Subject: Right-angle servo gear motor with pinion, 3,000 a year

Hello,

We build part-removal robots for injection moulding machines and lease most of them out. They move between moulding shops, are re-rigged by whoever is on shift, and get knocked about. We need a right-angle servo gear motor with a pinion to drive the carriage along its rack.

The unit bolts to our carriage plate with four M8 screws on a 92 mm circle, at 45° to the rack. The rack is DIN 867, module 1.5, straight-toothed and 20 mm wide. Its pitch line is 22.5 mm from the bolt circle's centre, and its middle is 34 mm from the plate. On upright axes the pinion carries 60 kg, which must stay up with the power off, with a factor of at least two in hand.

We need 28 N m continuous and 74 N m peak at the pinion, at least 0.75 m/s along the rack, and no more than 0.2 mm of lost motion there. Our drive gives 400 V three-phase for a 1.1 kW motor. It reads a two-pole resolver and has a 24 V output that drops on an emergency stop.

The unit may be 360 mm long, 210 mm along the pinion's axis and 200 mm high, and weigh 12.5 kg. The motor lies level or points upward. Halls reach 40 °C, with plastic dust and splashed cooling water, so we want IP55 and no fan.

Our fitters must be able to connect the two drive cables, 5 to 9 mm thick, without touching the winding leads. They must also be able to change a worn pinion without opening the gearbox.

You are a gear and machine shop that also casts aluminium. We know that you cannot cut curved gear teeth or grind tooth flanks, so please design around that.

Regards,
Purchasing, robot division

# The design

**What the rack asks for**

The pitch line is 22.5 mm from the bolt circle's centre. With the output shaft on that centre and module 1.5, the pinion has 30 teeth. The continuous 28 N m becomes 28 / 0.0225 = 1,240 N along the rack, and the peak 74 N m becomes 3,290 N. The hanging load needs only 60 × 9.81 × 0.0225 = 13.2 N m, so it sizes the brake and the peak sizes the gears.

At 3,500 rpm, 1.1 kW is 3 N m. To reach 28 N m with about 95% efficiency I need a ratio near 9.8, which gives 359 rpm at the pinion, or 0.85 m/s.

**Turning the corner in two steps**

One bevel pair could do it all, but an 11-tooth pinion of module 2 would need a wheel about 215 mm across, and the unit may be only 200 mm high. A worm pair fits, but at perhaps 85% efficiency the same motor gives 3 × 9.76 × 0.85 = 25 N m, which is too little. A ratio of 11 would restore the torque, but leave no speed in hand over 0.75 m/s.

So there are two stages: a bevel pair of 11 : 23 and a helical pair of 12 : 56, together 9.76 : 1. The bevel pair comes first. There its pinion carries 8 N m at peak; placed last, with the same ratio, it would carry 74 / 2.09 = 35 N m. That matters because we can only mill straight bevel teeth. It also keeps the motor joint 55 mm from the output axis.

The helical centre distance is 45.2 mm. I lean that line so that the motor axis passes 40 mm above the output.

**Teeth we can make**

All gears are case-hardened 16MnCr5. The helical teeth are hobbed and hardened as cut. The bevel flanks are finish-milled, eased at their ends and tumbled smooth. Their pressure angle is 25°.

Two shims place the bevel pair. One in the motor joint sets the pinion's depth, and one under the intermediate shaft's bearing sets the backlash. Both are picked from measured sizes.

**Carrying the overhung pinion**

The rack's resultant at peak is 3,290 / cos 20° = 3.5 kN, 34 mm outside the flange face. I put one taper roller bearing 32005 inside the flange, close to that load, and its partner in the gear cover.

The C45 output shaft is 25 mm in the near bearing. At the collar behind it the bending is at most 3.5 kN × 59 mm = 207 N m, or 135 MPa before the notch is counted. The fillet there is only 0.5 mm, so it is induction-hardened together with the seal track. The 20 mm shaft end sees 3.5 kN × 26 mm = 91 N m, or 116 MPa. Fatigue at both fillets and the keyway must still be worked out before release; if it fails, the shaft needs a stronger steel, since the bearing's corner leaves the 0.5 mm fillet no room to grow.

The pinion sits on a key and a light fit, with at most 0.015 mm of interference. A 0.04 mm fit would grip harder, but a spare warmed to 150 °C grows by only 20 × 0.0000115 × 130 = 0.03 mm and would jam on it. So the key must carry the torque: at peak 74 / 0.010 = 7.4 kN on 22 × 2.5 mm of its flank, or 135 MPa, which is less than half of what C45 yields at.

The light fit can't be trusted to keep the pinion on. If it crept off on an upright axis, 60 kg would fall, so an M6 screw with thread locker and a 5 mm washer clamp it against the shaft's shoulder. The shaft ends 0.5 mm short of the pinion's face, so that the washer bears on the pinion.

**A housing that hangs from its flange**

Gear housing and output flange are gravity die-cast A356. The gear cover and the motor's shields are die-cast A380. Faces and bores are machined afterwards. The flange joint is metal on metal, with four M6 bolts from inside and an O-ring on the spigot. Two 6 mm dowels on a 67 mm circle take the reaction: 74 / 0.067 = 1.1 kN each, or 39 MPa in shear.

The breather and the three oil plugs share one M8 × 1 thread, so the breather can go into whichever port is highest.

**A motor without a fan**

The stator is 90 mm across and 80 mm long, with a 55 mm bore. Three newton metres on a rotor of 26.8 mm radius is 3 / (2π × 0.0268² × 0.08) = 8.3 kPa of shear in the air gap, which is modest enough to try without a fan. An extruded 6063-T6 body is shrunk on the stack and carries the heat to its fins.

Twelve arc magnets sit in two rows on sintered cores, under a glass-fibre band. The rows stand 10° apart, half a slot, so that their cogging cancels.

The rotor's front bearing, a 6204, is held both ways because it takes the bevel thrust. The rear 6203 floats on a wave washer, so the shaft can grow.

**Holding the load**

The brake could sit at the output, but it would need the full holding torque there. On the rotor, a bought 5 N m spring-applied brake holds 5 × 9.76 = 49 N m at the pinion. It closes when the 24 V drops. The resolver sits behind it, clamped so that it can be turned to match the poles.

**Cables that get unplugged**

Two M16 glands on the terminal box take the drive's cables. The cores end in keyed, latched plugs, and the winding leads stay on the fixed sockets. The earth core bypasses the plugs and goes to a post on the motor body. A 5 mm cable runs from the box to a plug beside the resolver. It has a spare turn inside the rear cover, so the cover can come off.

**Building and opening it**

Gearbox and motor are built apart. The flange is bolted in, both gear shafts go in together in mesh, and the cover closes them. End play is set from outside by shims under circlips. The pinion is then warmed and slid on, and its washer and screw follow once it is cold. In cooling, its 36 mm of length shrink by 36 × 0.0000115 × 130 = 0.05 mm, which would slacken a screw tightened hot.

In the motor, the rotor goes into the front shield, the stator is guided over it, and four tie rods clamp the shields. Four M5 screws, all reached from outside, join motor to gearbox. The two lower ones are driven along the fins with a ball-end key. The motor comes off once to read the bevel contact and change the shim.

**Check against the brief**

- **Size:** met, at 326 × 198 × 180 mm.
- **Mass:** about 11 kg by estimate against 12.5 kg; to be weighed.
- **Plate and rack:** met. Four M8 on 92 mm, pitch radius 22.5 mm, teeth 20 mm wide and centred 34 mm from the flange face.
- **Speed:** met, at 0.85 m/s.
- **Supply and feedback:** met, with a 400 V, 1.1 kW motor, a 24 V brake and a two-pole resolver.
- **Continuous 28 N m:** not quite met on paper, and to be tested. Motor and ratio give 3 × 9.76 × 0.95 = 27.8 N m, which is 0.2 short. At that assumed 95% efficiency the motor must be rated at 3.03 N m, and its winding must stay cool enough at 40 °C without a fan. A 150 °C thermistor guards it.
- **Peak 74 N m:** the motor gives 8 × 9.76 × 0.95 = 74 N m, with nothing in hand. If the measured efficiency is under 95%, its peak torque must rise. Gear strength is to be calculated, then tested. The bevel pair carries 870 N on 8.5 mm of straight milled tooth, and the helical pair 2,100 N on 15.5 mm of smaller tooth.
- **60 kg with power off:** met, 49 / 13.2 = 3.7 times.
- **Lost motion:** to be tested. The helical pair has 0.12 mm of play at 37.2 mm radius, and the bevel pair 0.16 mm at 23 mm, divided by 4.67. Together that is 0.11 mm at the rack. End play of up to 0.05 mm on each gear shaft adds 0.1 × tan 20° × 22.5 / 37.2 = 0.02 mm through the helical teeth. Any play at the pinion's key comes on top. The 0.07 mm that is left allows 0.07 × 10 / 22.5 = 0.03 mm there, so the test must be run with the loosest key.
- **Level or motor upward:** there is a high port for the breather in both positions. Oil reaching the bevel pair with the motor upward is to be tested.
- **IP55:** to be tested. Lip seals, O-rings, gaskets, bonded seals and end caps close the joints.
- **Knocks:** not shown. The 5 mm cable lies open between box and rear cover, and a guard for it isn't in the model yet.
- **Drive cables:** met. The glands take 4.5 to 10 mm, and the plugs come off without touching the winding leads.
- **Pinion change:** to be tested. The gearbox stays shut. A spare warmed to 150 °C grows by 0.03 mm, twice the tightest fit of 0.015 mm, so it slides on; much more heat would soften its teeth. Once the spare is cold, the end screw goes back with fresh thread locker. Pulling the old pinion off needs a proper puller. That, and how the key wears under a torque that reverses with every stroke, is to be tested.
- **3,000 a year:** the bevel teeth are the burden. At an estimated 55 minutes a pair they take 2,750 machine hours. That is the price of having no bevel gear generator. Whether our mills have those hours free is still open; if not, the cutting time must fall or the teeth be bought in.

The pinion's end screw and its light fit must both be tried before we release the unit.

design.py (build123d, millimetres) builds the pieces and their assembly, and ends with product, the parts list, where each made piece names the folder of its shop programs. Its other words: bodies: what moves as one, the first standing still; joins: how the copies of a body hold; joints: a tree, each at 0 in the pose drawn; couples: gears, screws, belts and cables; cables: drawn only; order: each copy with the way it comes from, and how far; show: about six seconds of the product at work; stands: false if it is held, hung or bolted down; mounted: what a wall, door or bench holds; part_of: the larger machine; in_place: wound, tied or threaded where it sits; carries: the load of its use; yearly: how many are made in a year; spec: the ratings, loads, sizes and flows of such a product; drives: what moves each axis; tools: tool points with their payload. Part 1 of 3:

FILE: design.py
"""Right-angle servo gear motor with rack pinion, for one linear axis of a part-removal robot.

The output axis stands at x = 0 and the motor lies along -x. Gearbox pieces are drawn with z along the output shaft,
from the gearbox's middle plane; motor pieces with z along the rotor.
"""
import math
from functools import cache

from build123d import *


# Axes
OUTPUT_HEIGHT = 55
AXIS_OFFSET = 40  # the motor axis passes this far above the output axis
MOTOR_FACE = -55  # x of the joint between gearbox and motor

# Fits and shop allowances
BEARING_FIT, HOUSING_FIT = 0.01, 0.012  # k6 seats, and the M7 seat of the near output cup
PRESS, LIGHT_PRESS, SHANK_PRESS = 0.03, 0.02, 0.022  # interference of wheels, of rotor cores, and of the bevel pinion's shank, all ground
RACK_PRESS = 0.01  # a 20 H6 bore on k6, 0.015 at most: a warmed spare slides on, the key carries the torque and the end screw keeps the pinion on
SHRINK_FIT = 0.16  # the body is shrunk on the stator at 200 C, and still grips it at 130 C
SLIP = 0.03  # play of spigots
LEAD_IN = 0.5
STOCK, POURED_STOCK = 0.5, 1.2  # on the machined faces of die castings and gravity die castings
DRAFT, CORE_DRAFT, ROOM_DRAFT = 1, 2, 1.4
BLEND, POURED_BLEND = 0.8, 1.5  # in the corners of castings
WEB, POURED_WEB = 2, 3  # cast across a through bore and machined away
PITCH = {3: 0.5, 4: 0.7, 5: 0.8, 6: 1, 8: 1.25}
CLEARANCE = {3: 3.4, 4: 4.5, 5: 5.5, 6: 6.6}
CAP_HEAD = {3: 5.5, 4: 7, 5: 8.5, 6: 10}
FLANGED_HEADS = {5: (8, 5, 11.8, 1), 6: (10, 6.6, 14.2, 1.1)}  # DIN 6923 nut and DIN 6921 bolt: across flats, height, flange, its edge
BEARINGS = {"6301": (12, 37, 12), "6203": (17, 40, 12), "6204": (20, 47, 14), "32005": (25, 47, 15)}
CUP_W, CUP_ANGLE, CUP_APEX, ROLLERS, ROLLER_LEAN, ROLLER_L, ROLLER_AT = 11.5, 16, -65.2, 19, 14, 10, 74.5  # taper roller bearing 32005
BORE_CLIPS = {37: (1.5, 39, 1.6, 3.6), 47: (1.75, 49.5, 1.85, 4.4)}  # DIN 472: thickness, groove, its width, width of the ring
SHAFT_CLIPS = {14: (1, 13.4, 2.1, 3.5), 20: (1.2, 19, 2.6, 4)}  # DIN 471: thickness, groove, width, lug
KEYS = {5: (5, 3, 2.3), 6: (6, 3.5, 2.8), 8: (7, 4, 3.3)}  # DIN 6885: height, depth in the shaft, depth in the hub
CORD, ORING_GROOVE_W, ORING_GROOVE_DEPTH = 1.5, 2.1, 1.2
SEAL_W, BONDED_SEAL_T, COPPER_RING_T = 7, 1, 1
SHIM = 0.5  # the middle of a set from 0.3 to 0.7, picked from the measured sizes
PAPER = 0.5  # gasket paper
RUBBER, RUBBER_FITTED = 2, 1.6  # flat rubber gaskets, free and squeezed as far as their cast stops

# Gearing, 9.8 : 1. The housing reaches only 55 from the output axis to the motor, so the bevel pair comes first
PRESSURE_ANGLE = 20
BEVEL_MODULE, BEVEL_FACE, BEVEL_SHIFT, BEVEL_BACKLASH = 2, 8.5, 0.25, 0.16
BEVEL_PRESSURE_ANGLE, BEVEL_CROWN = 25, 0.012
BEVEL_PINION_TEETH, BEVEL_WHEEL_TEETH = 11, 23
HELICAL_MODULE, HELIX, HELICAL_SHIFT, HELICAL_BACKLASH = 1.25, 20, 0.4, 0.06
HELICAL_PINION_TEETH, HELICAL_WHEEL_TEETH = 12, 56
BEVEL_RATIO = BEVEL_WHEEL_TEETH / BEVEL_PINION_TEETH
HELICAL_RATIO = HELICAL_WHEEL_TEETH / HELICAL_PINION_TEETH
CENTRE_DISTANCE = HELICAL_MODULE * (HELICAL_PINION_TEETH + HELICAL_WHEEL_TEETH) / 2 / math.cos(math.radians(HELIX))
LAY_AXIS = (-math.sqrt(CENTRE_DISTANCE**2 - AXIS_OFFSET**2), AXIS_OFFSET)  # the intermediate shaft
LAY_ANGLE = math.degrees(math.atan2(LAY_AXIS[1], LAY_AXIS[0]))
MOTOR_TORQUE, MOTOR_PEAK, MOTOR_RPM, EFFICIENCY = 3, 8, 3500, 0.95

# Gear housing
CASE_HALF, CASE_TOP, CASE_BOTTOM, CASE_SIDE, CASE_CORNER, CASE_ROUND = 57, 71.5, -55, 35, 11.5, 10
CASE_RECESS, CASE_RECESS_HALF, CASE_END_RECESS = 3.5, 23, (-19, 35)
CASE_JOINT = -31  # the far side is the assembly cover
CASE_FACE = MOTOR_FACE + SHIM  # the shim in this joint sets the bevel pinion's depth
POCKET_HALF, POCKET_TOP, POCKET_BOTTOM, POCKET_FLOOR, POCKET_COVE = 48, 60.5, -45.5, 28, 4.5
BOSS_R, BOSS_FACE, BOSS_COVE, NECK_R, NECK_FACE = 46, 37, 3, 43.5, 50
BOSS_WEB = (42, 10)  # fills the wedges where the boss runs into the lower wall
TOP_RIBS, TOP_RIB_PITCH, TOP_RIB_R, CROWN = 5, 8, 1.7, 2
PAD_HALF, PAD_WIDE, PAD_TOP = 22, 10, 73
SIDE_RIBS, SIDE_RIB_W, SIDE_RIB_H = ((56.5, 46), (51.5, 56)), 3.2, 3  # height above the output axis and length
PORT_THREAD = 8  # M8 x 1 for breather and plugs alike: the breather goes into the port that is highest as mounted
BREATHER_AT, BREATHER_D, BREATHER_H = (34, 46.5), 10, 14
BREATHER_SEAT, BREATHER_SEAT_D = POCKET_FLOOR - 1, 12
ROOM_HALF, ROOM_TOP, ROOM_BOTTOM, ROOM_FLOOR, NECK_ROOM_R, NECK_FLOOR = 50, 64.3, -48, 24, 39.5, 39
LAY_BOSS_R, LAY_BOSS_FACE, LAY_CORE_R = 23, 12, 12
CONE_WAY_R, PINION_WAY, WHEEL_WAY = 23.2, (16, 18, 15.5), (24.25, -4)  # room for the near output cone to pass, for the bevel pinion and for its wheel
COVER_SCREWS = [(-36, 65), (5, 62), (45, 59), (48, 8), (45, -43), (0, -46), (-45, -43), (-49.5, 8)]  # M4
DOWELS, DOWEL_D, DOWEL_L = [(48, 34), (-48, -13)], 4, 10
SCREW_BOSS_R, COVER_THREAD = 4.5, 9
MOTOR_SPIGOT_D, MOTOR_SPIGOT_L, MOTOR_THREAD = 46, 6, 10
MOTOR_SCREW_HIGH, MOTOR_SCREW_LOW = (17, 45), (19.2, -53)  # four M5 from outside: two through the housing's lug, two through the plate under the body
MOTOR_LUG, MOTOR_LUG_T, MOTOR_SEAT, MOTOR_SEAT_D = ((0, 92.5), (21, 92), (26, 85)), 8, 5, 10  # half widths and heights of the lug, and the sunk seats of its screws
MOTOR_SHIM_HALF, MOTOR_SHIM_EDGE = 27, 6
FLANGE_SPIGOT_D, FLANGE_SPIGOT_L, FLANGE_SCREW_R, FLANGE_THREAD = 54, 7, 33.5, 15.5  # metal on metal, with an O-ring and four M6 from inside
FLANGE_SCREW_ANGLE, FLANGE_SCREW_SEAT, FLANGE_SEAT_D = LAY_ANGLE - 45, NECK_FLOOR + 1, 15  # each seat takes a flanged head and its socket
FLANGE_DOWEL_D, FLANGE_DOWEL_L, FLANGE_DOWEL_FOOT = 6, 16, NECK_FACE - 7  # two dowels take the reaction torque

# Gear cover
COVER_FACE, COVER_T = CASE_JOINT - PAPER, 4.5
COVER_OUT_R, COVER_LAY_R, COVER_IN, COVER_END = 28, 22, -24, -47.5  # the two bearing bosses
COVER_MOAT, CAP_H = 2.5, {37: 5, 47: 7}
OIL_PLUGS, PLUG_SEAT, PLUG_SEAT_D = [(34, 29), (26, -41), (-37, -24)], -40.5, 16  # filler, whose lower edge is the oil level; drain; and the high port with the motor upward

# Output flange: 4 x M8 on a 92 circle
FLANGE_D, FLANGE_FACE, FLANGE_T, FLANGE_PCD, FLANGE_TAP = 110, 80, 10, 92, 8
FLANGE_RECESS_D, FLANGE_RECESS, FLANGE_TAP_MOUTH = 64, 0.5, 8.8
FLANGE_BACK, FLANGE_NECK_R, FLANGE_WALL = NECK_FACE, 41, 5
OUTPUT_SEAL = (25, 32)

# Output shaft end 20 k6 with a DIN 6885 key, and the pinion for a DIN 867 rack
SHAFT_D, SHAFT_END = 20, 124
SHAFT_TIP, END_WASHER = SHAFT_END - 0.5, (6.4, 28, 5)  # the shaft stops short of the pinion's face, so that the washer clamps the pinion to its shoulder
CENTRE_TAP, CENTRE_THREAD, CENTRE_MOUTH = 6, 16, 6.4  # DIN 332 tapped centre, for the screw that holds the rack pinion
RACK_MODULE, RACK_TEETH, RACK_FACE, RACK_HUB_D, RACK_BACK = 1.5, 30, 20, 34, 88
RACK_KEY = (6, 28)
OUT_NEAR_BEARING, OUT_FAR_BEARING, OUT_COLLAR_D = 55, -36.5, 31
COLLAR_FILLET, END_FILLET, TRACK_EASE = 0.5, 1.2, 0.04  # both fillets are hardened with the seal's track, which the cone passes without touching
WHEEL_SEAT_D, WHEEL_HUB_D, WHEEL_HUB, WHEEL_RIM, WHEEL_KEY = 26, 40, (-12.5, 10.5), (-5, 10.5), (8, 20)

# Intermediate shaft
LAY_TEETH, LAY_SEAT_D, LAY_KEY = (-9.5, 11), 13, (5, 12)
LAY_FAR_BEARING, BEVEL_HUB_END, BEVEL_HUB_D, BEVEL_BACK, LAY_WASHER = -39, 26, 24, 19.5, 1
BEVEL_PINION_BACK, BEVEL_SHANK_D, BEVEL_SHANK_L = 25, 12, 16
BEVEL_KNURL_D, BEVEL_KNURL_L = 11, 5  # the ground shank centres the pinion; its knurled tip cuts into the rotor shaft at any angle

# Front shield
PLATE_T, PLATE_HALF, PLATE_BOW, PLATE_CORNER = 7, 58, 5, 10
FRONT_BEARING, FRONT_BOSS_R, FRONT_BOSS_END = -20, 28, -24.5  # from the motor face
MOTOR_SEAL = (20, 35)
SPIGOT_L, SPIGOT_WALL = 6, 4.5

# Finned body
BODY_FRONT, BODY_L = MOTOR_FACE - PLATE_T, 147.5
BODY_HALF, TUBE_R, CORE_HALF = 55, 48.5, 42.5
FIN_T, FIN_PITCH, SIDE_FINS = 1.8, 6.3, 13
CORNER_FINS = ((32, 56), (39, 50), (46, 45))  # across and high
BOTTOM_FINS = (0, 6.4, 12.8, 25.6)  # to each side; the lower motor screws lie in the wide gaps
BODY_PAD, STEP_R, STEP_L = 53, 54, 4.5
TIE_AT, TIE_D, TIE_L, TIE_THREADS, TIE_SEAT = 35.5, 5, 165.5, (7, 12), -5.5  # four M5 rods, and the seat of their dome nuts
TIE_PORT_D = 5.8  # ISO 273 coarse, since the ports are left as extruded
BODY_REAR = BODY_FRONT - BODY_L

# Stator and rotor: 18 slots, 6 poles
STATOR_D, STATOR_BORE, STACK_FRONT, LAMINATIONS, LAMINATION_T = 90, 55, -96, 160, 0.5
STACK_L = LAMINATIONS * LAMINATION_T
SLOTS, SLOT_MOUTH, SLOT_TOP, SLOT_BOTTOM, TOOTH_W = 18, 2, 28.5, 38.5, 4.8
STATOR_NOTCH, STATOR_SCREW = (4.2, 2), (22, 0)  # a set screw under the terminal box keys the stack
WELD_GROOVE, WELD_ANGLES = (3, 1), (30, 150, 270)  # the sheets are pressed on a mandrel and welded into a pack along three grooves
END_TURN_L, END_TURN_R = 16, (29.5, 42)
POLES, MAGNET_T, MAGNET_ARC, MAGNET_ROWS, BAND_T, AIR_GAP = 6, 3, 52, 2, 0.3, 0.7
CORE_D, CORE_SEAT_D, ROTOR_COLLAR_D = STATOR_BORE - 2 * (AIR_GAP + BAND_T + MAGNET_T), 24, 27
MAGNET_STEP = 180 / SLOTS  # the two rows stand half a slot apart, so that their cogging cancels
CORE_RIB, CORE_KEY = (3, 1.5), (8, 56)  # ribs space the magnets, and one key clocks both cores
CORE_RIM_D, CORE_RIM_L = 52, 4  # each core's rim is the magnets' end stop and a balancing plane
BALANCE_HOLE_D, BALANCE_HOLE_L, BALANCE_R = 4, 6, 19  # they take balancing putty, to grade G2.5
ROTOR_FRONT = LAY_AXIS[0] - BEVEL_PINION_BACK

# Rear shield and rear cover
REAR_HALF, REAR_CORNER, REAR_FLAT, SHIELD_T = 60, 3.5, 39, 9.5
SHIELD_FLOOR, SHIELD_WALL, LIP_H, REAR_BOSS_R, REAR_BOSS_L = 4.5, 5.5, 4, 24.5, 15.5
COLLAR_R = 3.6  # the cover is screwed down on four collars, through the gasket
SHIELD_CORES = (55.5, 46.5)  # beside each corner screw, under the gasket
CAP_FRONT = BODY_REAR - SHIELD_T - RUBBER_FITTED
CAP_L, CAP_FLANGE, CAP_WALL, CAP_SCREW_AT = 48, 8.5, 3, 52.5
CAP_GLAND = (32, -23)  # across, and from the cover's mouth
WAVE_H = 1.9

# Holding brake, resolver and its carrier
BRAKE_FACE, BRAKE_D, BRAKE_L, BRAKE_PCD, BRAKE_BORE, BRAKE_KEY = BODY_REAR - SHIELD_FLOOR, 87, 26, 72, 14, (5, 12)
BRAKE_FLANGE, BRAKE_DISC, BRAKE_PLATE, BRAKE_GAP, BRAKE_HUB_D, BRAKE_HUB_L = 3, 4.5, 4, 0.2, 24, 15
BRAKE_SPLINES, BRAKE_SPLINE = 12, (3, 1)  # the disc slides on its hub, so that the rotor's place and growth leave the air gap alone
BRAKE_WAY_ANGLE, BRAKE_WAY_R, BRAKE_WAY_D, BRAKE_CHANNEL = 65, (33.5, 48), 7, (4, 2)  # the brake's leads pass under it and through the shield
PILOT_D, PILOT_L = 26, 2  # the brake's bore centres it on the shield, and the carrier on it
CARRIER_D, CARRIER_T, CARRIER_HUB_D, CARRIER_LIP, CARRIER_BORE = 84, 4, 54, 2, 22
RESOLVER_D, RESOLVER_L, RESOLVER_BORE, RESOLVER_ROTOR_D, RESOLVER_NUT, RESOLVER_WASHER_T = 37, 16, 9.52, 20, 8, 0.8  # size 15
RESOLVER_FRONT = BRAKE_FACE - BRAKE_L - CARRIER_LIP
CLAMP_R, CLAMP_D, CLAMP_T, CLAMP_HEEL = 22, 11, 1.5, 0.5
CARRIER_L = CARRIER_LIP + RESOLVER_L - CLAMP_HEEL  # each clamp's heel stands on the carrier, its toe on the resolver
CARRIER_BLOCK_R = 33

# Terminal box, on the body's pad
BOX_X, BOX_HALF, BOX_TOP, BOX_WALL, BOX_GLAND_WALL = -172, 30, 31.5, 2.5, 5
BASE_HALF, BASE_CORNER, BASE_T = (31, 30.7), 4, 3
BASE_TOP = PAPER + BASE_T
LID_FOOT = BASE_TOP + RUBBER_FITTED
LID_NOTCH, LID_LUG, LID_SCREW = (19, 21.9), 3.2, (25.3, 26)
LID_STOP_R = 3  # the lid is screwed down on a foot under each lug
GLAND_THREAD, GLAND_Y, GLAND_Z, GLAND_SEAT = 16, 11, 16.5, 29.2
SMALL_GLAND_THREAD, LEAD_D, LEAD_GLAND = 8, 5, (12, 20)
GLAND_PAD = 4  # the wall is thickened to four threads behind each small gland
BASE_SCREWS, EARTH_SCREW, LEAD_HOLE, LEAD_HOLE_D = [(18, -14.5), (18, 14.5), (-21.5, 14.5)], (-21.5, -14.5), (-14, 0), 11
LEAD_PORT_D, EARTH_POST_D, EARTH_POST_H, LUG_T, LUG_L, EARTH_WASHER_T = 13, 8, 4, 0.8, 13, 0.5  # the earth post stands on the body itself
BLOCKS = {"power": (3, 1, 6.35), "signal": (6, 2, 2.54), "rear": (8, 1, 3.5)}  # poles in a row, rows and pitch
BLOCK_AT, BLOCK_W, BLOCK_H, BLOCK_EAR = {"power": (0, -22), "signal": (0, 22)}, 9, 9, 3  # along the side walls, so that both glands open on a clear aisle
LATCH_W, LATCH_T, LATCH_BARB, LATCH_AT = 4, 0.8, 0.5, 6.6
LABEL_W, LABEL_T, RATING_PLATE, WARNING_LABEL = 54, 0.2, (-78, 24), (-103, 19)  # x and length


def polar(r, degrees):
    return r * math.cos(math.radians(degrees)), r * math.sin(math.radians(degrees))


def ring_of(r, count, start=0):
    return [polar(r, start + k * 360 / count) for k in range(count)]


def corners(x, y):
    return [(x, y), (-x, y), (-x, -y), (x, -y)]


def slope(degrees):
    return math.tan(math.radians(degrees))


def octagon(half, flat):
    return [(half, flat), (flat, half), (-flat, half), (-half, flat), (-half, -flat), (-flat, -half), (flat, -half), (half, -flat)]


def chamfered(points):
    """An outline of (r, z) or (r, z, chamfer), with the chamfers worked in."""
    out = []
    for k, (r, z, *size) in enumerate(points):
        for near in (points[k - 1], points[(k + 1) % len(points)]) if size else ():
            share = size[0] / math.dist((r, z), near[:2])
            out.append((r + (near[0] - r) * share, z + (near[1] - z) * share))
        if not size:
            out.append((r, z))
    return out


def outline(points, radius=0, plane=Plane.XY):
    """A sketch of straight sides, with rounded corners if a radius is given."""
    with BuildSketch() as sketch:
        with BuildLine():
            Polyline(*points, close=True)
        make_face()
        if radius:
            fillet(sketch.vertices(), radius)
    face = sketch.sketch.face()
    return plane * Sketch([face if face.normal_at().Z > 0 else -face])


def half_section(points):
    """The half section of a turned shape, to be revolved about Z."""
    return outline(chamfered(points), plane=Plane.XZ)


def level(z):
    return Plane.XY.offset(z)


def peg(r, z0, z1, draft=0):
    """A boss, core or bore of radius r at z0 that narrows toward z1."""
    with BuildPart() as shape:
        revolve(half_section([(0, z0), (r, z0), (r - abs(z1 - z0) * slope(draft), z1), (0, z1)]), Axis.Z)
    return shape.part


def rims(shape, z):
    """The edges of a shape that lie level at z."""
    return ShapeList(edge for edge in shape.edges() if all(abs(edge.position_at(t).Z - z) < 1e-4 for t in (0, 0.3, 1)))


def drill_depth(d, thread):
    """A blind tapped hole is drilled three pitches deeper than its thread."""
    return thread + 3 * PITCH[d]


def tapped(d, thread, z=0, way=-1, drilled=None):
    """A blind tapped hole from the face at z, with the tap drill's run-on and point."""
    core, deep = (d - PITCH[d]) / 2, drilled or drill_depth(d, thread)
    points = [(0, 0), (d / 2, 0), (d / 2, thread), (core, thread), (core, deep), (0, deep + core * slope(20))]
    with BuildPart() as hole:
        revolve(half_section([(r, z + way * down) for r, down in points]), Axis.Z)
    return hole.part


def inside_corner(shape, r, z):
    """The circular edge of radius r at z."""
    return rims(shape, z).filter_by(GeomType.CIRCLE).filter_by(lambda edge: abs(edge.radius - r) < 1e-4)


def grooved_spigot(d, z0, z1):
    """A spigot from its shoulder at z0 to its end at z1, with an O-ring groove halfway."""
    r, mid, half = (d - SLIP) / 2, (z0 + z1) / 2, math.copysign(ORING_GROOVE_W / 2, z1 - z0)
    return [(r, z0), (r, mid - half), (d / 2 - ORING_GROOVE_DEPTH, mid - half), (d / 2 - ORING_GROOVE_DEPTH, mid + half), (r, mid + half), (r, z1, LEAD_IN)]


def clip_groove(bore, z):
    """The DIN 472 groove of a circlip whose upper face lies at z."""
    _, groove, width, _ = BORE_CLIPS[bore]
    return peg(groove / 2, z, z - width)


def shaft_keyway(shaft_d, key, z):
    """A closed DIN 6885 keyway on the +X side of a shaft along Z."""
    with BuildPart() as slot:
        with BuildSketch(Plane.YZ.offset(shaft_d / 2 - KEYS[key[0]][1])):
            with Locations((0, z)):
                SlotOverall(key[1], key[0], rotation=90)
        extrude(amount=key[0])
    return slot.part


def hub_keyway(bore, width, z0, z1):
    """A DIN 6885 keyway on the +X side of a bore along Z."""
    with BuildPart() as slot:
        with BuildSketch(level(z0)):
            Rectangle(bore / 2 + KEYS[width][2], width, align=(Align.MIN, Align.CENTER))
        extrude(amount=z1 - z0)
    return slot.part


def pitch_radius(module, teeth, helix=0):
    return module * teeth / 2 / math.cos(math.radians(helix))


def tip_radius(module, teeth, helix=0, shift=0):
    return pitch_radius(module, teeth, helix) + module * (1 + shift)


def twist(module, teeth, helix):
    """Degrees that a helical tooth turns in a millimetre."""
    return math.degrees(slope(helix) / pitch_radius(module, teeth, helix))


def gap_face(flank, root, plane=Plane.XY):
    """A tooth gap from one flank (root to tip, at +y) and the middle of its round root."""
    other = [(x, -y) for x, y in flank]
    with BuildSketch(plane) as gap:
        with BuildLine():
            Spline(*flank)
            Polyline(flank[-1], (flank[-1][0] + 1, flank[-1][1]), (other[-1][0] + 1, other[-1][1]), other[-1])
            Spline(*other)
            ThreePointArc(other[0], (root, 0), flank[0])
        make_face()
    return gap.sketch


def tooth_gaps(module, teeth, z0, z1, helix=0, shift=0, backlash=0):
    """The gaps of an involute gear; one of them lies on +X halfway up."""
    r = pitch_radius(module, teeth, helix)
    angle = math.atan(slope(PRESSURE_ANGLE) / math.cos(math.radians(helix)))
    base, root, tip = r * math.cos(angle), r - module * (1.25 - shift), r + module * (1.2 + shift)
    involute = lambda radius: math.tan(a := math.acos(min(base / radius, 1))) - a
    half = (math.pi / 2 - 2 * shift * slope(PRESSURE_ANGLE)) / teeth + backlash / 2 / r - involute(r)
    start = root + 0.2 * module
    flank = [polar(radius := start + (tip - start) * k / 6, math.degrees(half + involute(radius))) for k in range(7)]
    length = z1 - z0 + 2
    turn = twist(module, teeth, helix) * length
    face = gap_face(flank, root, level(z0 - 1)).face().rotate(Axis.Z, -turn / 2)
    gap = Solid.extrude_linear_with_rotation(face, (0, 0, z0 - 1), (0, 0, length), turn) if helix else Solid.extrude(face, (0, 0, length))
    return [gap.rotate(Axis.Z, k * 360 / teeth) for k in range(teeth)]


BEVEL_CONE = BEVEL_MODULE / 2 * math.hypot(BEVEL_PINION_TEETH, BEVEL_WHEEL_TEETH)


def bevel_angles(teeth):
    """Root, pitch and tip cone of the bevel pinion or wheel, in radians."""
    shift = BEVEL_SHIFT if teeth == BEVEL_PINION_TEETH else -BEVEL_SHIFT
    pitch = math.asin(BEVEL_MODULE * teeth / 2 / BEVEL_CONE)
    return pitch - math.atan(BEVEL_MODULE * (1.25 - shift) / BEVEL_CONE), pitch, pitch + math.atan(BEVEL_MODULE * (1 + shift) / BEVEL_CONE)


def bevel_point(teeth, distance, cone):
    """(r, z) where a cone about the axis meets the back cone at that distance from the apex."""
    reach = distance / math.cos(cone - bevel_angles(teeth)[1])
    return reach * math.sin(cone), reach * math.cos(cone)


def bevel_plane(teeth, distance):
    """The plane square to the pitch line of the gap on +X; its x points from root to tip."""
    pitch = bevel_angles(teeth)[1]
    along = Vector(math.sin(pitch), 0, math.cos(pitch))
    return Plane(along * distance, x_dir=(math.cos(pitch), 0, -math.sin(pitch)), z_dir=along)


def bevel_flank(teeth, distance, count=7):
    """The spherical involute of a gap's flank, and the middle of its root, in bevel_plane."""
    root, pitch, tip = bevel_angles(teeth)
    shift = BEVEL_SHIFT if teeth == BEVEL_PINION_TEETH else -BEVEL_SHIFT
    base = math.asin(math.sin(pitch) * math.cos(math.radians(BEVEL_PRESSURE_ANGLE)))
    involute = lambda c: math.acos(math.cos(c) / math.cos(base)) / math.sin(base) - math.acos(math.tan(base) / math.tan(c)) if c > base else 0
    half = (math.pi / 2 - 2 * shift * slope(BEVEL_PRESSURE_ANGLE) + BEVEL_BACKLASH / 2 / BEVEL_MODULE) / teeth - involute(pitch)
    low, high, plane, flank = root + 0.25 * BEVEL_MODULE / BEVEL_CONE, tip + 0.01, bevel_plane(teeth, distance), []
    for k in range(count):
        cone = low + (high - low) * k / (count - 1)
        ray = Vector(*polar(math.sin(cone), math.degrees(half + involute(cone))), math.cos(cone))
        point = plane.to_local_coords(ray * (distance / ray.dot(plane.z_dir)))
        flank.append((point.X, point.Y))
    return flank, distance * math.tan(root - pitch)


def bevel_gaps(teeth):
    ends = (BEVEL_CONE - BEVEL_FACE - 1.5, BEVEL_CONE + 0.5)
    with BuildPart() as gap:
        loft([gap_face(*bevel_flank(teeth, end), bevel_plane(teeth, end)) for end in ends], ruled=True)
    return [gap.part.rotate(Axis.Z, k * 360 / teeth) for k in range(teeth)]


# ---------------------------------------------------------------- gearbox

FLANGE_SCREWS, FLANGE_DOWELS = ring_of(FLANGE_SCREW_R, 4, FLANGE_SCREW_ANGLE), ring_of(FLANGE_SCREW_R, 2, LAY_ANGLE + 90)
CASE_LEFT = CASE_FACE - POURED_STOCK - 0.5  # as cast; milled back to the motor face
MOTOR_JOINT = Plane((CASE_FACE, AXIS_OFFSET, 0), x_dir=(0, 0, -1), z_dir=(1, 0, 0))  # in the housing, z inward
HIGH_SCREWS, LOW_SCREWS = ([(-x, y), (x, y)] for x, y in (MOTOR_SCREW_HIGH, MOTOR_SCREW_LOW))
LAY_FLOOR = LAY_BOSS_FACE + BEARINGS["6301"][2] + SHIM  # the shim on this floor sets the bevel backlash


def case_outline(left=CASE_LEFT):
    """The gearbox from the side: corner pads, with recesses between them on top, at the end and below."""
    inner, outer, (low, high) = CASE_RECESS_HALF, CASE_RECESS_HALF + CASE_RECESS, CASE_END_RECESS
    top = [(outer, CASE_TOP), (inner, CASE_TOP - CASE_RECESS), (-inner, CASE_TOP - CASE_RECESS), (-outer, CASE_TOP)]
    bottom = [(-outer, CASE_BOTTOM), (-inner, CASE_BOTTOM + 3), (inner, CASE_BOTTOM + 3), (outer, CASE_BOTTOM)]
    end = [(CASE_HALF, low - 5.5), (CASE_HALF - 3, low), (CASE_HALF - 3, high), (CASE_HALF, high + 5.5)]
    cut = CASE_HALF - CASE_CORNER
    with BuildSketch() as side:
        add(outline([(cut, CASE_TOP), *top, (left, CASE_TOP), (left, CASE_BOTTOM + CASE_CORNER), (-cut, CASE_BOTTOM), *bottom,
                     (cut, CASE_BOTTOM), (CASE_HALF, CASE_BOTTOM + CASE_CORNER), *end, (CASE_HALF, CASE_TOP - CASE_CORNER)]))
        sharp = [tuple(corner) for corner in side.vertices() if corner.Y > CASE_BOTTOM + CASE_CORNER + 1 or abs(corner.X) < cut - 1]
        fillet([corner for corner in side.vertices() if tuple(corner) not in sharp], CASE_ROUND)
        fillet([corner for corner in side.vertices() if any(math.dist(tuple(corner), at) < 1e-4 for at in sharp)], 2.5)
    return side.sketch


def cove(wall, way, size):
    """The section of a blend between the sunk side and a wall, to that way from it."""
    foot, top = (wall + way * size, POCKET_FLOOR - 0.1), (wall - way * 0.1, POCKET_FLOOR + size)
    with BuildSketch(Plane.XZ) as blend:
        with BuildLine():
            ThreePointArc(foot, (wall + way * 0.3 * size, POCKET_FLOOR + 0.3 * size), top)
            Polyline(top, (wall - way, top[1]), (wall - way, foot[1]), foot)
        make_face()
    return blend.sketch


def room_sketch(z):
    """The gear room at its mouth."""
    return outline([(ROOM_HALF, ROOM_TOP), (-ROOM_HALF, ROOM_TOP), (-ROOM_HALF, ROOM_BOTTOM), (ROOM_HALF, ROOM_BOTTOM)], 4, level(z))


def wall_bosses(z, grow):
    """The bosses of cover screws, dowels and motor screws, each run out into its wall."""
    bosses, r = [], SCREW_BOSS_R + grow
    for x, y in COVER_SCREWS[1:] + DOWELS[:1]:
        way = (math.copysign(1, x) * (abs(x) > 40), math.copysign(1, y) * (abs(y) > 40))
        bosses.append(((x + 10 * way[0], y + 10 * way[1]), 2 * r + 20 * abs(way[0]), 2 * r + 20 * abs(way[1])))
    for x, y in (COVER_SCREWS[0], (CASE_FACE + MOTOR_THREAD + 1, AXIS_OFFSET + MOTOR_SCREW_LOW[1])):
        bosses.append(((MOTOR_FACE, y), 2 * (x - MOTOR_FACE + r), 2 * r))
    sketches = []
    for at, width, height in bosses:
        with BuildSketch(level(z)) as boss:
            with Locations(at):
                RectangleRounded(width, height, r - 0.5)
        sketches.append(boss.sketch)
    return sketches


def neck_core():
    with BuildPart() as core:
        add(peg(NECK_ROOM_R, ROOM_FLOOR - 2, NECK_FLOOR, CORE_DRAFT))
        fillet(rims(core, NECK_FLOOR), POURED_BLEND)
    return core.part


@cache
def gear_room():
    """The core of the gear housing."""
    depth, bearing_r, (way_l, way_w, way_h) = ROOM_FLOOR - CASE_JOINT + 2, BEARINGS["6301"][1] / 2, PINION_WAY
    with BuildPart() as room:
        extrude(room_sketch(CASE_JOINT - 2), amount=depth, taper=ROOM_DRAFT)
        fillet(rims(room, ROOM_FLOOR), POURED_BLEND)
        for boss in wall_bosses(ROOM_FLOOR, depth * slope(ROOM_DRAFT)):
            extrude(boss, amount=-depth, taper=ROOM_DRAFT, mode=Mode.SUBTRACT)
        add(neck_core())
        # the boss of the intermediate shaft, run out into the top wall
        with BuildSketch(level(NECK_FLOOR + 1)):
            with Locations((LAY_AXIS[0], LAY_AXIS[1] + LAY_BOSS_R / 2)):
                SlotCenterToCenter(LAY_BOSS_R, 2 * LAY_BOSS_R + 2, rotation=90)
        extrude(amount=LAY_BOSS_FACE - NECK_FLOOR - 1, taper=CORE_DRAFT, mode=Mode.SUBTRACT)
        add(peg(CONE_WAY_R, LAY_BOSS_FACE - 1, NECK_FLOOR, DRAFT))
        with Locations(LAY_AXIS):
            add(peg(bearing_r - 1, LAY_BOSS_FACE - 2, LAY_FLOOR - POURED_STOCK, 3))
        add(Pos(*LAY_AXIS) * peg(LAY_CORE_R, LAY_BOSS_FACE, NECK_FLOOR, CORE_DRAFT) & neck_core())
        with BuildSketch(level(LAY_BOSS_FACE - 1)):
            with Locations((LAY_AXIS[0] - bearing_r - 2, AXIS_OFFSET)):
                RectangleRounded(way_l, way_w, 3)
        extrude(amount=way_h - LAY_BOSS_FACE + 1, taper=10)
        with Locations(BREATHER_AT):
            add(peg(7.5, ROOM_FLOOR + 1, ROOM_FLOOR - 4, 5), mode=Mode.SUBTRACT)
    return room.part


def motor_opening_core():
    """The slide that cores the motor opening."""
    return MOTOR_JOINT.location * peg(MOTOR_SPIGOT_D / 2 - 1, -2, MOTOR_SPIGOT_L + 1.5, 3)


@cache
def gear_housing_casting():
    recess = CASE_TOP - CASE_RECESS
    with BuildPart() as case:
        for end in (CASE_SIDE, CASE_JOINT - POURED_STOCK):
            extrude(case_outline(), amount=end, taper=DRAFT)
            if end == CASE_SIDE:
                fillet(rims(case, CASE_SIDE), 1)
            # the crowned top with its ribs and the flat in their middle
            fall = abs(end) / CASE_SIDE
            crown = lambda half, top, z: outline([(-half, recess - 3), (half, recess - 3), (half, top), (-half, top)], plane=level(z))
            loft([crown(CASE_RECESS_HALF + 4, recess + CROWN, 0), crown(CASE_RECESS_HALF + 3, recess + CROWN - (CROWN + 0.5) * fall, end)])
            for k in range(TOP_RIBS):
                x = (k - (TOP_RIBS - 1) / 2) * TOP_RIB_PITCH
                with BuildSketch():
                    with Locations((x, recess + CROWN)):
                        Circle(TOP_RIB_R + 0.7)
                with BuildSketch(level(end)):
                    with Locations((x, recess + CROWN - (CROWN + 0.7) * fall)):
                        Circle(TOP_RIB_R)
                loft()
            loft([crown(PAD_HALF, PAD_TOP, 0), crown(PAD_HALF - 3, PAD_TOP - 0.3, math.copysign(PAD_WIDE, end))])
            # the lug of the upper motor screws, behind the front plate
            lug = lambda half, top: outline([(CASE_LEFT + half * slope(DRAFT), recess), (CASE_FACE + MOTOR_LUG_T - half * slope(DRAFT), recess),
                                             (CASE_FACE + MOTOR_LUG_T - half * slope(DRAFT), top), (CASE_LEFT + half * slope(DRAFT), top)], 0, level(math.copysign(half, end)))
            loft([lug(*row) for row in MOTOR_LUG], ruled=True)
        # the sunk side with its two ribs, and the round boss and neck
        with BuildSketch(level(CASE_SIDE)):
            with Locations((0, (POCKET_TOP + POCKET_BOTTOM) / 2)):
                RectangleRounded(2 * POCKET_HALF, POCKET_TOP - POCKET_BOTTOM, 2.5)
        extrude(amount=POCKET_FLOOR - CASE_SIDE, taper=4, mode=Mode.SUBTRACT)
        fillet(rims(case, POCKET_FLOOR), POURED_BLEND)
        fillet(case.faces().sort_by(Axis.Z)[-1].inner_wires()[0].edges(), 1)
        for side in (-1, 1):
            extrude(Pos(0, POCKET_TOP + 1) * cove(side * (POCKET_HALF - 0.2), -side, POCKET_COVE), amount=POCKET_TOP - POCKET_BOTTOM + 2, dir=(0, -1, 0))
        for height, length in SIDE_RIBS:
            with BuildPart() as rib:
                with BuildSketch(level(POCKET_FLOOR)):
                    with Locations((0, height)):
                        SlotOverall(length, SIDE_RIB_W)
                extrude(amount=SIDE_RIB_H, taper=15)
                fillet(rims(rib, POCKET_FLOOR + SIDE_RIB_H), 0.8)
        revolve(half_section([(0, POCKET_FLOOR - 1), (BOSS_R + 0.6, POCKET_FLOOR - 1), (BOSS_R, BOSS_FACE, 1), (NECK_R, BOSS_FACE),
                              (NECK_R - 0.4, NECK_FACE + POURED_STOCK), (FLANGE_SPIGOT_D / 2 - 1, NECK_FACE + POURED_STOCK),
                              (FLANGE_SPIGOT_D / 2 - 1.3, NECK_FLOOR + POURED_WEB), (0, NECK_FLOOR + POURED_WEB)]), Axis.Z)
        revolve(cove(BOSS_R + 0.3, 1, BOSS_COVE), Axis.Z)
        with BuildSketch(level(POCKET_FLOOR)):
            with Locations((0, POCKET_BOTTOM + BOSS_WEB[1] / 4)):
                Rectangle(*BOSS_WEB)
        extrude(amount=CASE_SIDE - POCKET_FLOOR, taper=5)
        add(gear_room(), mode=Mode.SUBTRACT)
        add(motor_opening_core(), mode=Mode.SUBTRACT)
    return case.part


def make_gear_housing():
    bearing_r = BEARINGS["6301"][1] / 2
    with BuildPart() as case:
        add(gear_housing_casting())
        split(bisect_by=level(CASE_JOINT), keep=Keep.TOP)
        split(bisect_by=level(NECK_FACE), keep=Keep.BOTTOM)
        split(bisect_by=MOTOR_JOINT, keep=Keep.TOP)
        # seats for the flange, the intermediate bearing and the motor
        r = FLANGE_SPIGOT_D / 2
        revolve(half_section([(0, NECK_FLOOR - 0.5), (r, NECK_FLOOR - 0.5), (r, NECK_FACE - 1), (r + 1, NECK_FACE), (0, NECK_FACE)]), Axis.Z, mode=Mode.SUBTRACT)
        with Locations(LAY_AXIS):
            add(peg(bearing_r, LAY_BOSS_FACE - 1, LAY_FLOOR), mode=Mode.SUBTRACT)
            add(peg(bearing_r + LEAD_IN, LAY_BOSS_FACE, LAY_BOSS_FACE + 1, 45), mode=Mode.SUBTRACT)
            add(peg(WHEEL_WAY[0], CASE_JOINT, WHEEL_WAY[1]), mode=Mode.SUBTRACT)
        r = MOTOR_SPIGOT_D / 2
        with BuildPart(mode=Mode.PRIVATE) as register:
            revolve(half_section([(0, 0), (r + 1, 0), (r, 1), (r, MOTOR_SPIGOT_L + 1.5), (0, MOTOR_SPIGOT_L + 1.5)]), Axis.Z)
            with Locations(*LOW_SCREWS):
                add(tapped(5, MOTOR_THREAD, way=1))
            with Locations(*HIGH_SCREWS):
                add(peg(CLEARANCE[5] / 2, 0, MOTOR_SEAT))
                add(peg(MOTOR_SEAT_D / 2, MOTOR_SEAT, MOTOR_LUG_T + 1))
        add(MOTOR_JOINT.location * register.part, mode=Mode.SUBTRACT)
        with Locations(*COVER_SCREWS):
            add(tapped(4, COVER_THREAD, CASE_JOINT, 1), mode=Mode.SUBTRACT)
        with Locations(*DOWELS):
            add(peg(DOWEL_D / 2, CASE_JOINT, CASE_JOINT + DOWEL_L - 4), mode=Mode.SUBTRACT)
            add(peg(DOWEL_D / 2 - 0.1, CASE_JOINT, CASE_JOINT + DOWEL_L - 3), mode=Mode.SUBTRACT)
        with Locations(*FLANGE_SCREWS):
            add(peg(CLEARANCE[6] / 2, NECK_FLOOR - 1, NECK_FACE), mode=Mode.SUBTRACT)
            add(peg(FLANGE_SEAT_D / 2, ROOM_FLOOR, FLANGE_SCREW_SEAT), mode=Mode.SUBTRACT)
        with Locations(*FLANGE_DOWELS):
            add(peg(FLANGE_DOWEL_D / 2, FLANGE_DOWEL_FOOT, NECK_FACE), mode=Mode.SUBTRACT)
            add(peg(FLANGE_DOWEL_D / 2 - 0.1, FLANGE_DOWEL_FOOT - 0.5, NECK_FACE), mode=Mode.SUBTRACT)
        with Locations(BREATHER_AT):
            add(peg(PORT_THREAD / 2, ROOM_FLOOR - 5, POCKET_FLOOR), mode=Mode.SUBTRACT)
            add(peg(BREATHER_SEAT_D / 2, BREATHER_SEAT, POCKET_FLOOR + 1), mode=Mode.SUBTRACT)
    return case.part


def cover_outline():
    """The housing's outline at the joint."""
    with BuildSketch() as edge:
        add(case_outline(CASE_FACE + 0.2))
        offset(amount=-0.3)
    return edge.sketch


def cover_moat(z):
    """The sunk field round the cover's two bearing bosses."""
    big, small = COVER_OUT_R + COVER_MOAT, COVER_LAY_R + COVER_MOAT
    lean = math.degrees(math.acos((big - small) / CENTRE_DISTANCE))
    on_small = lambda a: (LAY_AXIS[0] + polar(small, a)[0], LAY_AXIS[1] + polar(small, a)[1])
    with BuildSketch(level(z)) as moat:
        with BuildLine():
            ThreePointArc(polar(big, LAY_ANGLE + lean), polar(big, LAY_ANGLE + 180), polar(big, LAY_ANGLE - lean))
            Line(polar(big, LAY_ANGLE - lean), on_small(LAY_ANGLE - lean))
            ThreePointArc(on_small(LAY_ANGLE - lean), on_small(LAY_ANGLE), on_small(LAY_ANGLE + lean))
            Line(on_small(LAY_ANGLE + lean), polar(big, LAY_ANGLE + lean))
        make_face()
    return moat.sketch


# Both shafts get their end play from outside, by a shim under a circlip: axis, bore, radius of the boss, face of the circlip
COVER_CLIP, LAY_CLIP = OUT_FAR_BEARING - SHIM, LAY_FAR_BEARING - SHIM
COVER_SEATS = [((0, 0), BEARINGS["32005"][1], COVER_OUT_R, COVER_CLIP), (LAY_AXIS, BEARINGS["6301"][1], COVER_LAY_R, LAY_CLIP)]


@cache
def gear_cover_casting():
    face, back = COVER_FACE + STOCK, COVER_FACE - COVER_T
    with BuildPart() as cover:
        extrude(level(face) * cover_outline(), amount=back - face, taper=3)
        extrude(cover_moat(face), amount=-2 * STOCK, taper=20, mode=Mode.SUBTRACT)
        for at, _, r, _ in COVER_SEATS:
            with Locations(Location(at, LAY_ANGLE)):
                add(peg(r + 0.5, back + 1, COVER_IN, CORE_DRAFT))
                add(peg(r + 0.5, back + 1, COVER_END, CORE_DRAFT))
        with Locations(*OIL_PLUGS):
            add(peg(PLUG_SEAT_D / 2 - 0.5, back + 1, PLUG_SEAT - STOCK, 5))
            add(peg(PORT_THREAD / 2 - 0.7, face, PLUG_SEAT + WEB, 3.5), mode=Mode.SUBTRACT)
        for at, bore, _, _ in COVER_SEATS:
            with Locations(at):
                add(peg(bore / 2 - 0.2, COVER_IN, back + WEB / 2, 3), mode=Mode.SUBTRACT)
                add(peg(bore / 2 - 0.2, COVER_END, back - WEB / 2, 3), mode=Mode.SUBTRACT)
    return cover.part


def make_gear_cover():
    with BuildPart() as cover:
        add(gear_cover_casting())
        with BuildSketch(level(COVER_FACE)):
            Rectangle(200, 200)
            add(Pos(0, 0, -COVER_FACE) * offset(cover_moat(COVER_FACE), -1, mode=Mode.PRIVATE), mode=Mode.SUBTRACT)
        extrude(amount=1, mode=Mode.SUBTRACT)
        for at, bore, _, clip in COVER_SEATS:
            with Locations(at):
                add(peg(bore / 2, COVER_IN, COVER_END), mode=Mode.SUBTRACT)
                add(peg(bore / 2 + LEAD_IN, COVER_IN, COVER_IN - 1, 45), mode=Mode.SUBTRACT)
                add(peg(bore / 2 + LEAD_IN, COVER_END, COVER_END + 1, 45), mode=Mode.SUBTRACT)
                add(clip_groove(bore, clip), mode=Mode.SUBTRACT)
        for places, d in ((COVER_SCREWS, CLEARANCE[4]), (DOWELS, DOWEL_D + 0.02), (OIL_PLUGS, PORT_THREAD)):
            with Locations(*places):
                add(peg(d / 2, COVER_FACE + 1, COVER_END), mode=Mode.SUBTRACT)
        with Locations(*OIL_PLUGS):
            add(peg(PLUG_SEAT_D / 2, PLUG_SEAT, PLUG_SEAT - 1), mode=Mode.SUBTRACT)
    return cover.part


def make_cover_gasket():
    with BuildPart() as gasket:
        with BuildSketch():
            add(cover_outline())
            add(room_sketch(0) - wall_bosses(0, 1), mode=Mode.SUBTRACT)
            with Locations(*COVER_SCREWS, *DOWELS):
                Circle(CLEARANCE[4] / 2 - 0.1, mode=Mode.SUBTRACT)
            with Locations(LAY_AXIS):
                Circle(WHEEL_WAY[0], mode=Mode.SUBTRACT)
        extrude(amount=PAPER)
    return gasket.part


FLANGE_SEAT = OUT_NEAR_BEARING + BEARINGS["32005"][2]
FLANGE_SEAL = FLANGE_FACE - FLANGE_RECESS - SEAL_W
FLANGE_NOSE, CUP_SEAT_R = FLANGE_BACK - FLANGE_SPIGOT_L, (BEARINGS["32005"][1] - HOUSING_FIT) / 2
FLANGE_DOWEL_HOLE = FLANGE_DOWEL_FOOT + FLANGE_DOWEL_L + 1.5 - FLANGE_BACK
FLANGE_BORE = [(CUP_SEAT_R, FLANGE_NOSE, LEAD_IN), (CUP_SEAT_R, FLANGE_SEAT), (20, FLANGE_SEAT), (20, FLANGE_SEAT + 1), (14, FLANGE_SEAT + 1),
               (14, FLANGE_SEAL), (OUTPUT_SEAL[1] / 2, FLANGE_SEAL), (OUTPUT_SEAL[1] / 2, FLANGE_FACE - FLANGE_RECESS, 0.3)]
# The back edges of neck and rim are broken; each chamfer runs on 1 past the metal at both ends
NECK_CHAMFER, RIM_CHAMFER = ([(r - LEAD_IN - 1, z - 1), (r + 1, z + LEAD_IN + 1)] for r, z in ((FLANGE_NECK_R, FLANGE_BACK), (FLANGE_D / 2, FLANGE_FACE - FLANGE_T)))


@cache
def output_flange_casting():
    rim, bore, spigot, under = FLANGE_D / 2, BEARINGS["32005"][1] / 2, FLANGE_SPIGOT_D / 2, FLANGE_FACE - FLANGE_T
    floor, back, field = FLANGE_FACE - FLANGE_WALL, FLANGE_BACK - POURED_STOCK, FLANGE_FACE - FLANGE_RECESS
    seat, nose, face, seal = FLANGE_SEAT - POURED_STOCK, FLANGE_NOSE - POURED_STOCK, FLANGE_FACE + POURED_STOCK, OUTPUT_SEAL[1] / 2
    with BuildPart() as flange:
        revolve(half_section([(0, seat), (bore - 1.8, seat), (bore - 1, nose), (spigot + 1, nose), (spigot + 1.2, back), (FLANGE_NECK_R, back), (FLANGE_NECK_R + 0.5, under),
                              (rim + 1.4, under), (rim + 1, face), (FLANGE_RECESS_D / 2 + 1, face), (FLANGE_RECESS_D / 2 - 0.5, field),
                              (seal - 1, field), (seal - 1.4, FLANGE_SEAL + POURED_STOCK), (0, FLANGE_SEAL + POURED_STOCK)]), Axis.Z)
        # cored from behind, between the ribs that take the screws and dowels
        for z, inner, outer, turns, rib in ((back, spigot + 1.2, FLANGE_NECK_R - 3.5, (FLANGE_SCREW_ANGLE, FLANGE_SCREW_ANGLE + 90, LAY_ANGLE + 90), 12),
                                            (under, FLANGE_NECK_R + 0.5, rim - 3.5, (45, 135), 16)):
            with BuildPart(mode=Mode.SUBTRACT) as pockets:
                lean = (floor - z) * slope(CORE_DRAFT)
                revolve(half_section([(inner, z), (outer, z), (outer - lean, floor), (inner + lean, floor)]), Axis.Z)
                for turn in turns:
                    with BuildSketch(level(floor)):
                        Rectangle(FLANGE_D + 10, rib + 2 * lean, rotation=turn)
                    extrude(amount=z - floor, taper=CORE_DRAFT, mode=Mode.SUBTRACT)
                fillet([edge for edge in pockets.edges() if edge.center().Z > z + 1], 1.5)
    return flange.part


def make_output_flange():
    rim, under = FLANGE_D / 2, FLANGE_FACE - FLANGE_T
    with BuildPart() as flange:
        add(output_flange_casting())
        revolve(half_section([*grooved_spigot(FLANGE_SPIGOT_D, FLANGE_BACK, FLANGE_NOSE)[::-1], (FLANGE_NECK_R + 2, FLANGE_BACK), (FLANGE_NECK_R + 2, under - 1), (rim, under - 1),
                              (rim, FLANGE_FACE, LEAD_IN), (FLANGE_RECESS_D / 2 - 2, FLANGE_FACE), (FLANGE_RECESS_D / 2 - 2, FLANGE_FACE - FLANGE_RECESS), *FLANGE_BORE[::-1]]), Axis.Z, mode=Mode.INTERSECT)
        for start, end in (NECK_CHAMFER, RIM_CHAMFER):
            revolve(half_section([start, end, (end[0], start[1])]), Axis.Z, mode=Mode.SUBTRACT)
        with Locations(*ring_of(FLANGE_PCD / 2, 4, 45)):
            add(peg(FLANGE_TAP / 2, FLANGE_FACE, under - 1), mode=Mode.SUBTRACT)
            add(peg(FLANGE_TAP_MOUTH / 2, FLANGE_FACE, FLANGE_FACE - 1, 45), mode=Mode.SUBTRACT)
        with Locations(*FLANGE_SCREWS):
            add(tapped(6, FLANGE_THREAD, FLANGE_BACK, 1), mode=Mode.SUBTRACT)
        with Locations(*FLANGE_DOWELS):
            add(peg((FLANGE_DOWEL_D + 0.02) / 2, FLANGE_BACK, FLANGE_BACK + FLANGE_DOWEL_HOLE), mode=Mode.SUBTRACT)
    return flange.part


def seat_r(bearing):
    return (BEARINGS[bearing][0] + BEARING_FIT) / 2


TRACK_R, END_R = (OUTPUT_SEAL[0] - TRACK_EASE) / 2, (SHAFT_D + BEARING_FIT) / 2

OUTPUT_SHAFT = [(seat_r("32005"), OUT_FAR_BEARING, LEAD_IN), (seat_r("32005"), WHEEL_HUB[0] + 0.5), ((WHEEL_SEAT_D + PRESS) / 2, WHEEL_HUB[0] + 0.5, 0.3),
                ((WHEEL_SEAT_D + PRESS) / 2, WHEEL_HUB[1]), (OUT_COLLAR_D / 2, WHEEL_HUB[1], 0.3), (OUT_COLLAR_D / 2, OUT_NEAR_BEARING, 0.3), (seat_r("32005"), OUT_NEAR_BEARING),
                (seat_r("32005"), FLANGE_SEAT), (TRACK_R, FLANGE_SEAT + 1), (TRACK_R, RACK_BACK, LEAD_IN), (END_R, RACK_BACK), (END_R, SHAFT_TIP, 0.8)]
OUTPUT_FILLETS = [(seat_r("32005"), OUT_NEAR_BEARING, COLLAR_FILLET), (END_R, RACK_BACK, END_FILLET)]
WHEEL_KEY_AT, RACK_KEY_AT = (WHEEL_HUB[0] + 0.5 + WHEEL_HUB[1]) / 2, SHAFT_END - 2.5 - RACK_KEY[1] / 2


def make_output_shaft():
    with BuildPart() as shaft:
        revolve(half_section([(0, OUT_FAR_BEARING), *OUTPUT_SHAFT, (0, SHAFT_TIP)]), Axis.Z)
        for r, z, radius in OUTPUT_FILLETS:
            fillet(inside_corner(shaft, r, z), radius)
        add(tapped(CENTRE_TAP, CENTRE_THREAD, SHAFT_TIP), mode=Mode.SUBTRACT)
        add(peg(CENTRE_MOUTH / 2, SHAFT_TIP, SHAFT_TIP - 1, 45), mode=Mode.SUBTRACT)
        add(shaft_keyway(SHAFT_D, RACK_KEY, RACK_KEY_AT), mode=Mode.SUBTRACT)
        add(shaft_keyway(WHEEL_SEAT_D, WHEEL_KEY, WHEEL_KEY_AT), mode=Mode.SUBTRACT)
    return shaft.part


RACK_TIP, RACK_BORE = tip_radius(RACK_MODULE, RACK_TEETH), SHAFT_D + BEARING_FIT - RACK_PRESS
RACK_PINION = [(RACK_BORE / 2, RACK_BACK, END_FILLET), (RACK_HUB_D / 2, RACK_BACK, LEAD_IN), (RACK_HUB_D / 2, SHAFT_END - RACK_FACE), (RACK_TIP, SHAFT_END - RACK_FACE, 0.8),
               (RACK_TIP, SHAFT_END, 0.8), (RACK_BORE / 2, SHAFT_END, 0.3)]


def make_rack_pinion():
    with BuildPart() as pinion:
        revolve(half_section(RACK_PINION), Axis.Z)
        add(tooth_gaps(RACK_MODULE, RACK_TEETH, SHAFT_END - RACK_FACE, SHAFT_END), rotation=(0, 0, 180 / RACK_TEETH), mode=Mode.SUBTRACT)
        add(hub_keyway(SHAFT_D, RACK_KEY[0], RACK_BACK, SHAFT_END), mode=Mode.SUBTRACT)
    return pinion.part


WHEEL_TIP = tip_radius(HELICAL_MODULE, HELICAL_WHEEL_TEETH, HELIX, -HELICAL_SHIFT)
HELICAL_WHEEL = [(WHEEL_SEAT_D / 2, WHEEL_HUB[0], LEAD_IN), (WHEEL_HUB_D / 2, WHEEL_HUB[0], LEAD_IN), (WHEEL_HUB_D / 2, WHEEL_RIM[0]), (WHEEL_TIP, WHEEL_RIM[0], LEAD_IN),
                 (WHEEL_TIP, WHEEL_RIM[1], LEAD_IN), (WHEEL_SEAT_D / 2, WHEEL_HUB[1], LEAD_IN)]


def make_helical_wheel():
    with BuildPart() as wheel:
        revolve(half_section(HELICAL_WHEEL), Axis.Z)
        add(tooth_gaps(HELICAL_MODULE, HELICAL_WHEEL_TEETH, *WHEEL_RIM, -HELIX, -HELICAL_SHIFT, HELICAL_BACKLASH), mode=Mode.SUBTRACT)
        add(hub_keyway(WHEEL_SEAT_D, WHEEL_KEY[0], *WHEEL_HUB), mode=Mode.SUBTRACT)
    return wheel.part


SPACER_L = WHEEL_HUB[0] - OUT_FAR_BEARING - BEARINGS["32005"][2]
SPACER = [(BEARINGS["32005"][0] / 2 + 0.05, 0, 0.3), (OUT_COLLAR_D / 2, 0, 0.3), (OUT_COLLAR_D / 2, SPACER_L, 0.3), (BEARINGS["32005"][0] / 2 + 0.05, SPACER_L, 0.3)]


def make_spacer_sleeve():
    with BuildPart() as sleeve:
        revolve(half_section(SPACER), Axis.Z)
    return sleeve.part


LAY_TIP = tip_radius(HELICAL_MODULE, HELICAL_PINION_TEETH, HELIX, HELICAL_SHIFT)
LAY_END = LAY_BOSS_FACE + BEARINGS["6301"][2]
PINION_SHAFT = [(seat_r("6301"), LAY_FAR_BEARING, LEAD_IN), (seat_r("6301"), 0.2 - BEVEL_HUB_END), ((LAY_SEAT_D + PRESS) / 2, 0.2 - BEVEL_HUB_END, 0.3),
                ((LAY_SEAT_D + PRESS) / 2, LAY_TEETH[0]), (LAY_TIP, LAY_TEETH[0], LEAD_IN), (LAY_TIP, LAY_TEETH[1], LEAD_IN), (seat_r("6301"), LAY_TEETH[1]), (seat_r("6301"), LAY_END, LEAD_IN)]
LAY_KEY_AT = (LAY_TEETH[0] - BEVEL_HUB_END) / 2


def make_pinion_shaft():
    with BuildPart() as shaft:
        revolve(half_section([(0, LAY_FAR_BEARING), *PINION_SHAFT, (0, LAY_END)]), Axis.Z)
        add(tooth_gaps(HELICAL_MODULE, HELICAL_PINION_TEETH, *LAY_TEETH, HELIX, HELICAL_SHIFT, HELICAL_BACKLASH), mode=Mode.SUBTRACT)
        add(shaft_keyway(LAY_SEAT_D, LAY_KEY, LAY_KEY_AT), mode=Mode.SUBTRACT)
    return shaft.part


def bevel_rim(teeth, toe_z, heel_z):
    """A bevel blank from the front face at toe_z over toe, tips and heel to heel_z; the apex is the origin."""
    _, pitch, tip = bevel_angles(teeth)
    on_back_cone = lambda distance, z: ((distance - z * math.cos(pitch)) / math.sin(pitch), z)
    toe = BEVEL_CONE - BEVEL_FACE
    return [on_back_cone(toe, toe_z), bevel_point(teeth, toe, tip), bevel_point(teeth, BEVEL_CONE, tip), on_back_cone(BEVEL_CONE, heel_z)]


BEVEL_WHEEL_FRONT, BEVEL_PINION_FRONT = -LAY_TEETH[0], 15
BEVEL_WHEEL = [(LAY_SEAT_D / 2, BEVEL_WHEEL_FRONT, 0.3), *bevel_rim(BEVEL_WHEEL_TEETH, BEVEL_WHEEL_FRONT, BEVEL_BACK),
               (BEVEL_HUB_D / 2, BEVEL_BACK), (BEVEL_HUB_D / 2, BEVEL_HUB_END, LEAD_IN), (LAY_SEAT_D / 2, BEVEL_HUB_END, 0.3)]
BEVEL_STEP, BEVEL_END = BEVEL_PINION_BACK + BEVEL_SHANK_L, BEVEL_PINION_BACK + BEVEL_SHANK_L + BEVEL_KNURL_L
BEVEL_HEEL = bevel_rim(BEVEL_PINION_TEETH, BEVEL_PINION_FRONT, BEVEL_PINION_BACK - 0.8)[2:]
BEVEL_PINION = [(BEVEL_PINION_FRONT * math.tan(bevel_angles(BEVEL_PINION_TEETH)[2]), BEVEL_PINION_FRONT), *BEVEL_HEEL, (BEVEL_HEEL[-1][0], BEVEL_PINION_BACK),
                ((BEVEL_SHANK_D + SHANK_PRESS) / 2, BEVEL_PINION_BACK), ((BEVEL_SHANK_D + SHANK_PRESS) / 2, BEVEL_STEP, 0.3),
                (BEVEL_KNURL_D / 2, BEVEL_STEP), (BEVEL_KNURL_D / 2, BEVEL_END, LEAD_IN)]


def make_bevel_wheel():
    with BuildPart() as wheel:
        revolve(half_section(BEVEL_WHEEL), Axis.Z)
        add(bevel_gaps(BEVEL_WHEEL_TEETH), mode=Mode.SUBTRACT)
        add(hub_keyway(LAY_SEAT_D, LAY_KEY[0], BEVEL_WHEEL_FRONT, BEVEL_HUB_END), mode=Mode.SUBTRACT)
    return wheel.part


def make_bevel_pinion():
    with BuildPart() as pinion:
        revolve(half_section([(0, BEVEL_PINION_FRONT), *BEVEL_PINION, (0, BEVEL_END)]), Axis.Z)
        add(bevel_gaps(BEVEL_PINION_TEETH), mode=Mode.SUBTRACT)
    return pinion.part


# ---------------------------------------------------------------- motor


def plate_outline(z):
    """The front plate: a square with bowed sides and cut corners."""
    near, far = PLATE_HALF - PLATE_CORNER, PLATE_HALF
    with BuildSketch(level(z)) as plate:
        with BuildLine():
            for k in range(4):
                turned = lambda x, y: Vector(x, y).rotate(Axis.Z, 90 * k)
                ThreePointArc(turned(far, -near), turned(far + PLATE_BOW, 0), turned(far, near))
                Line(turned(far, near), turned(near, far))
        make_face()
    return plate.sketch


FRONT_SEAT, FRONT_SEAL = FRONT_BEARING + BEARINGS["6204"][2], MOTOR_SPIGOT_L - SEAL_W
FRONT_SHOULDER, FRONT_CLIP = FRONT_SEAT, FRONT_BEARING - SHIM  # a shim takes up the play under the circlip
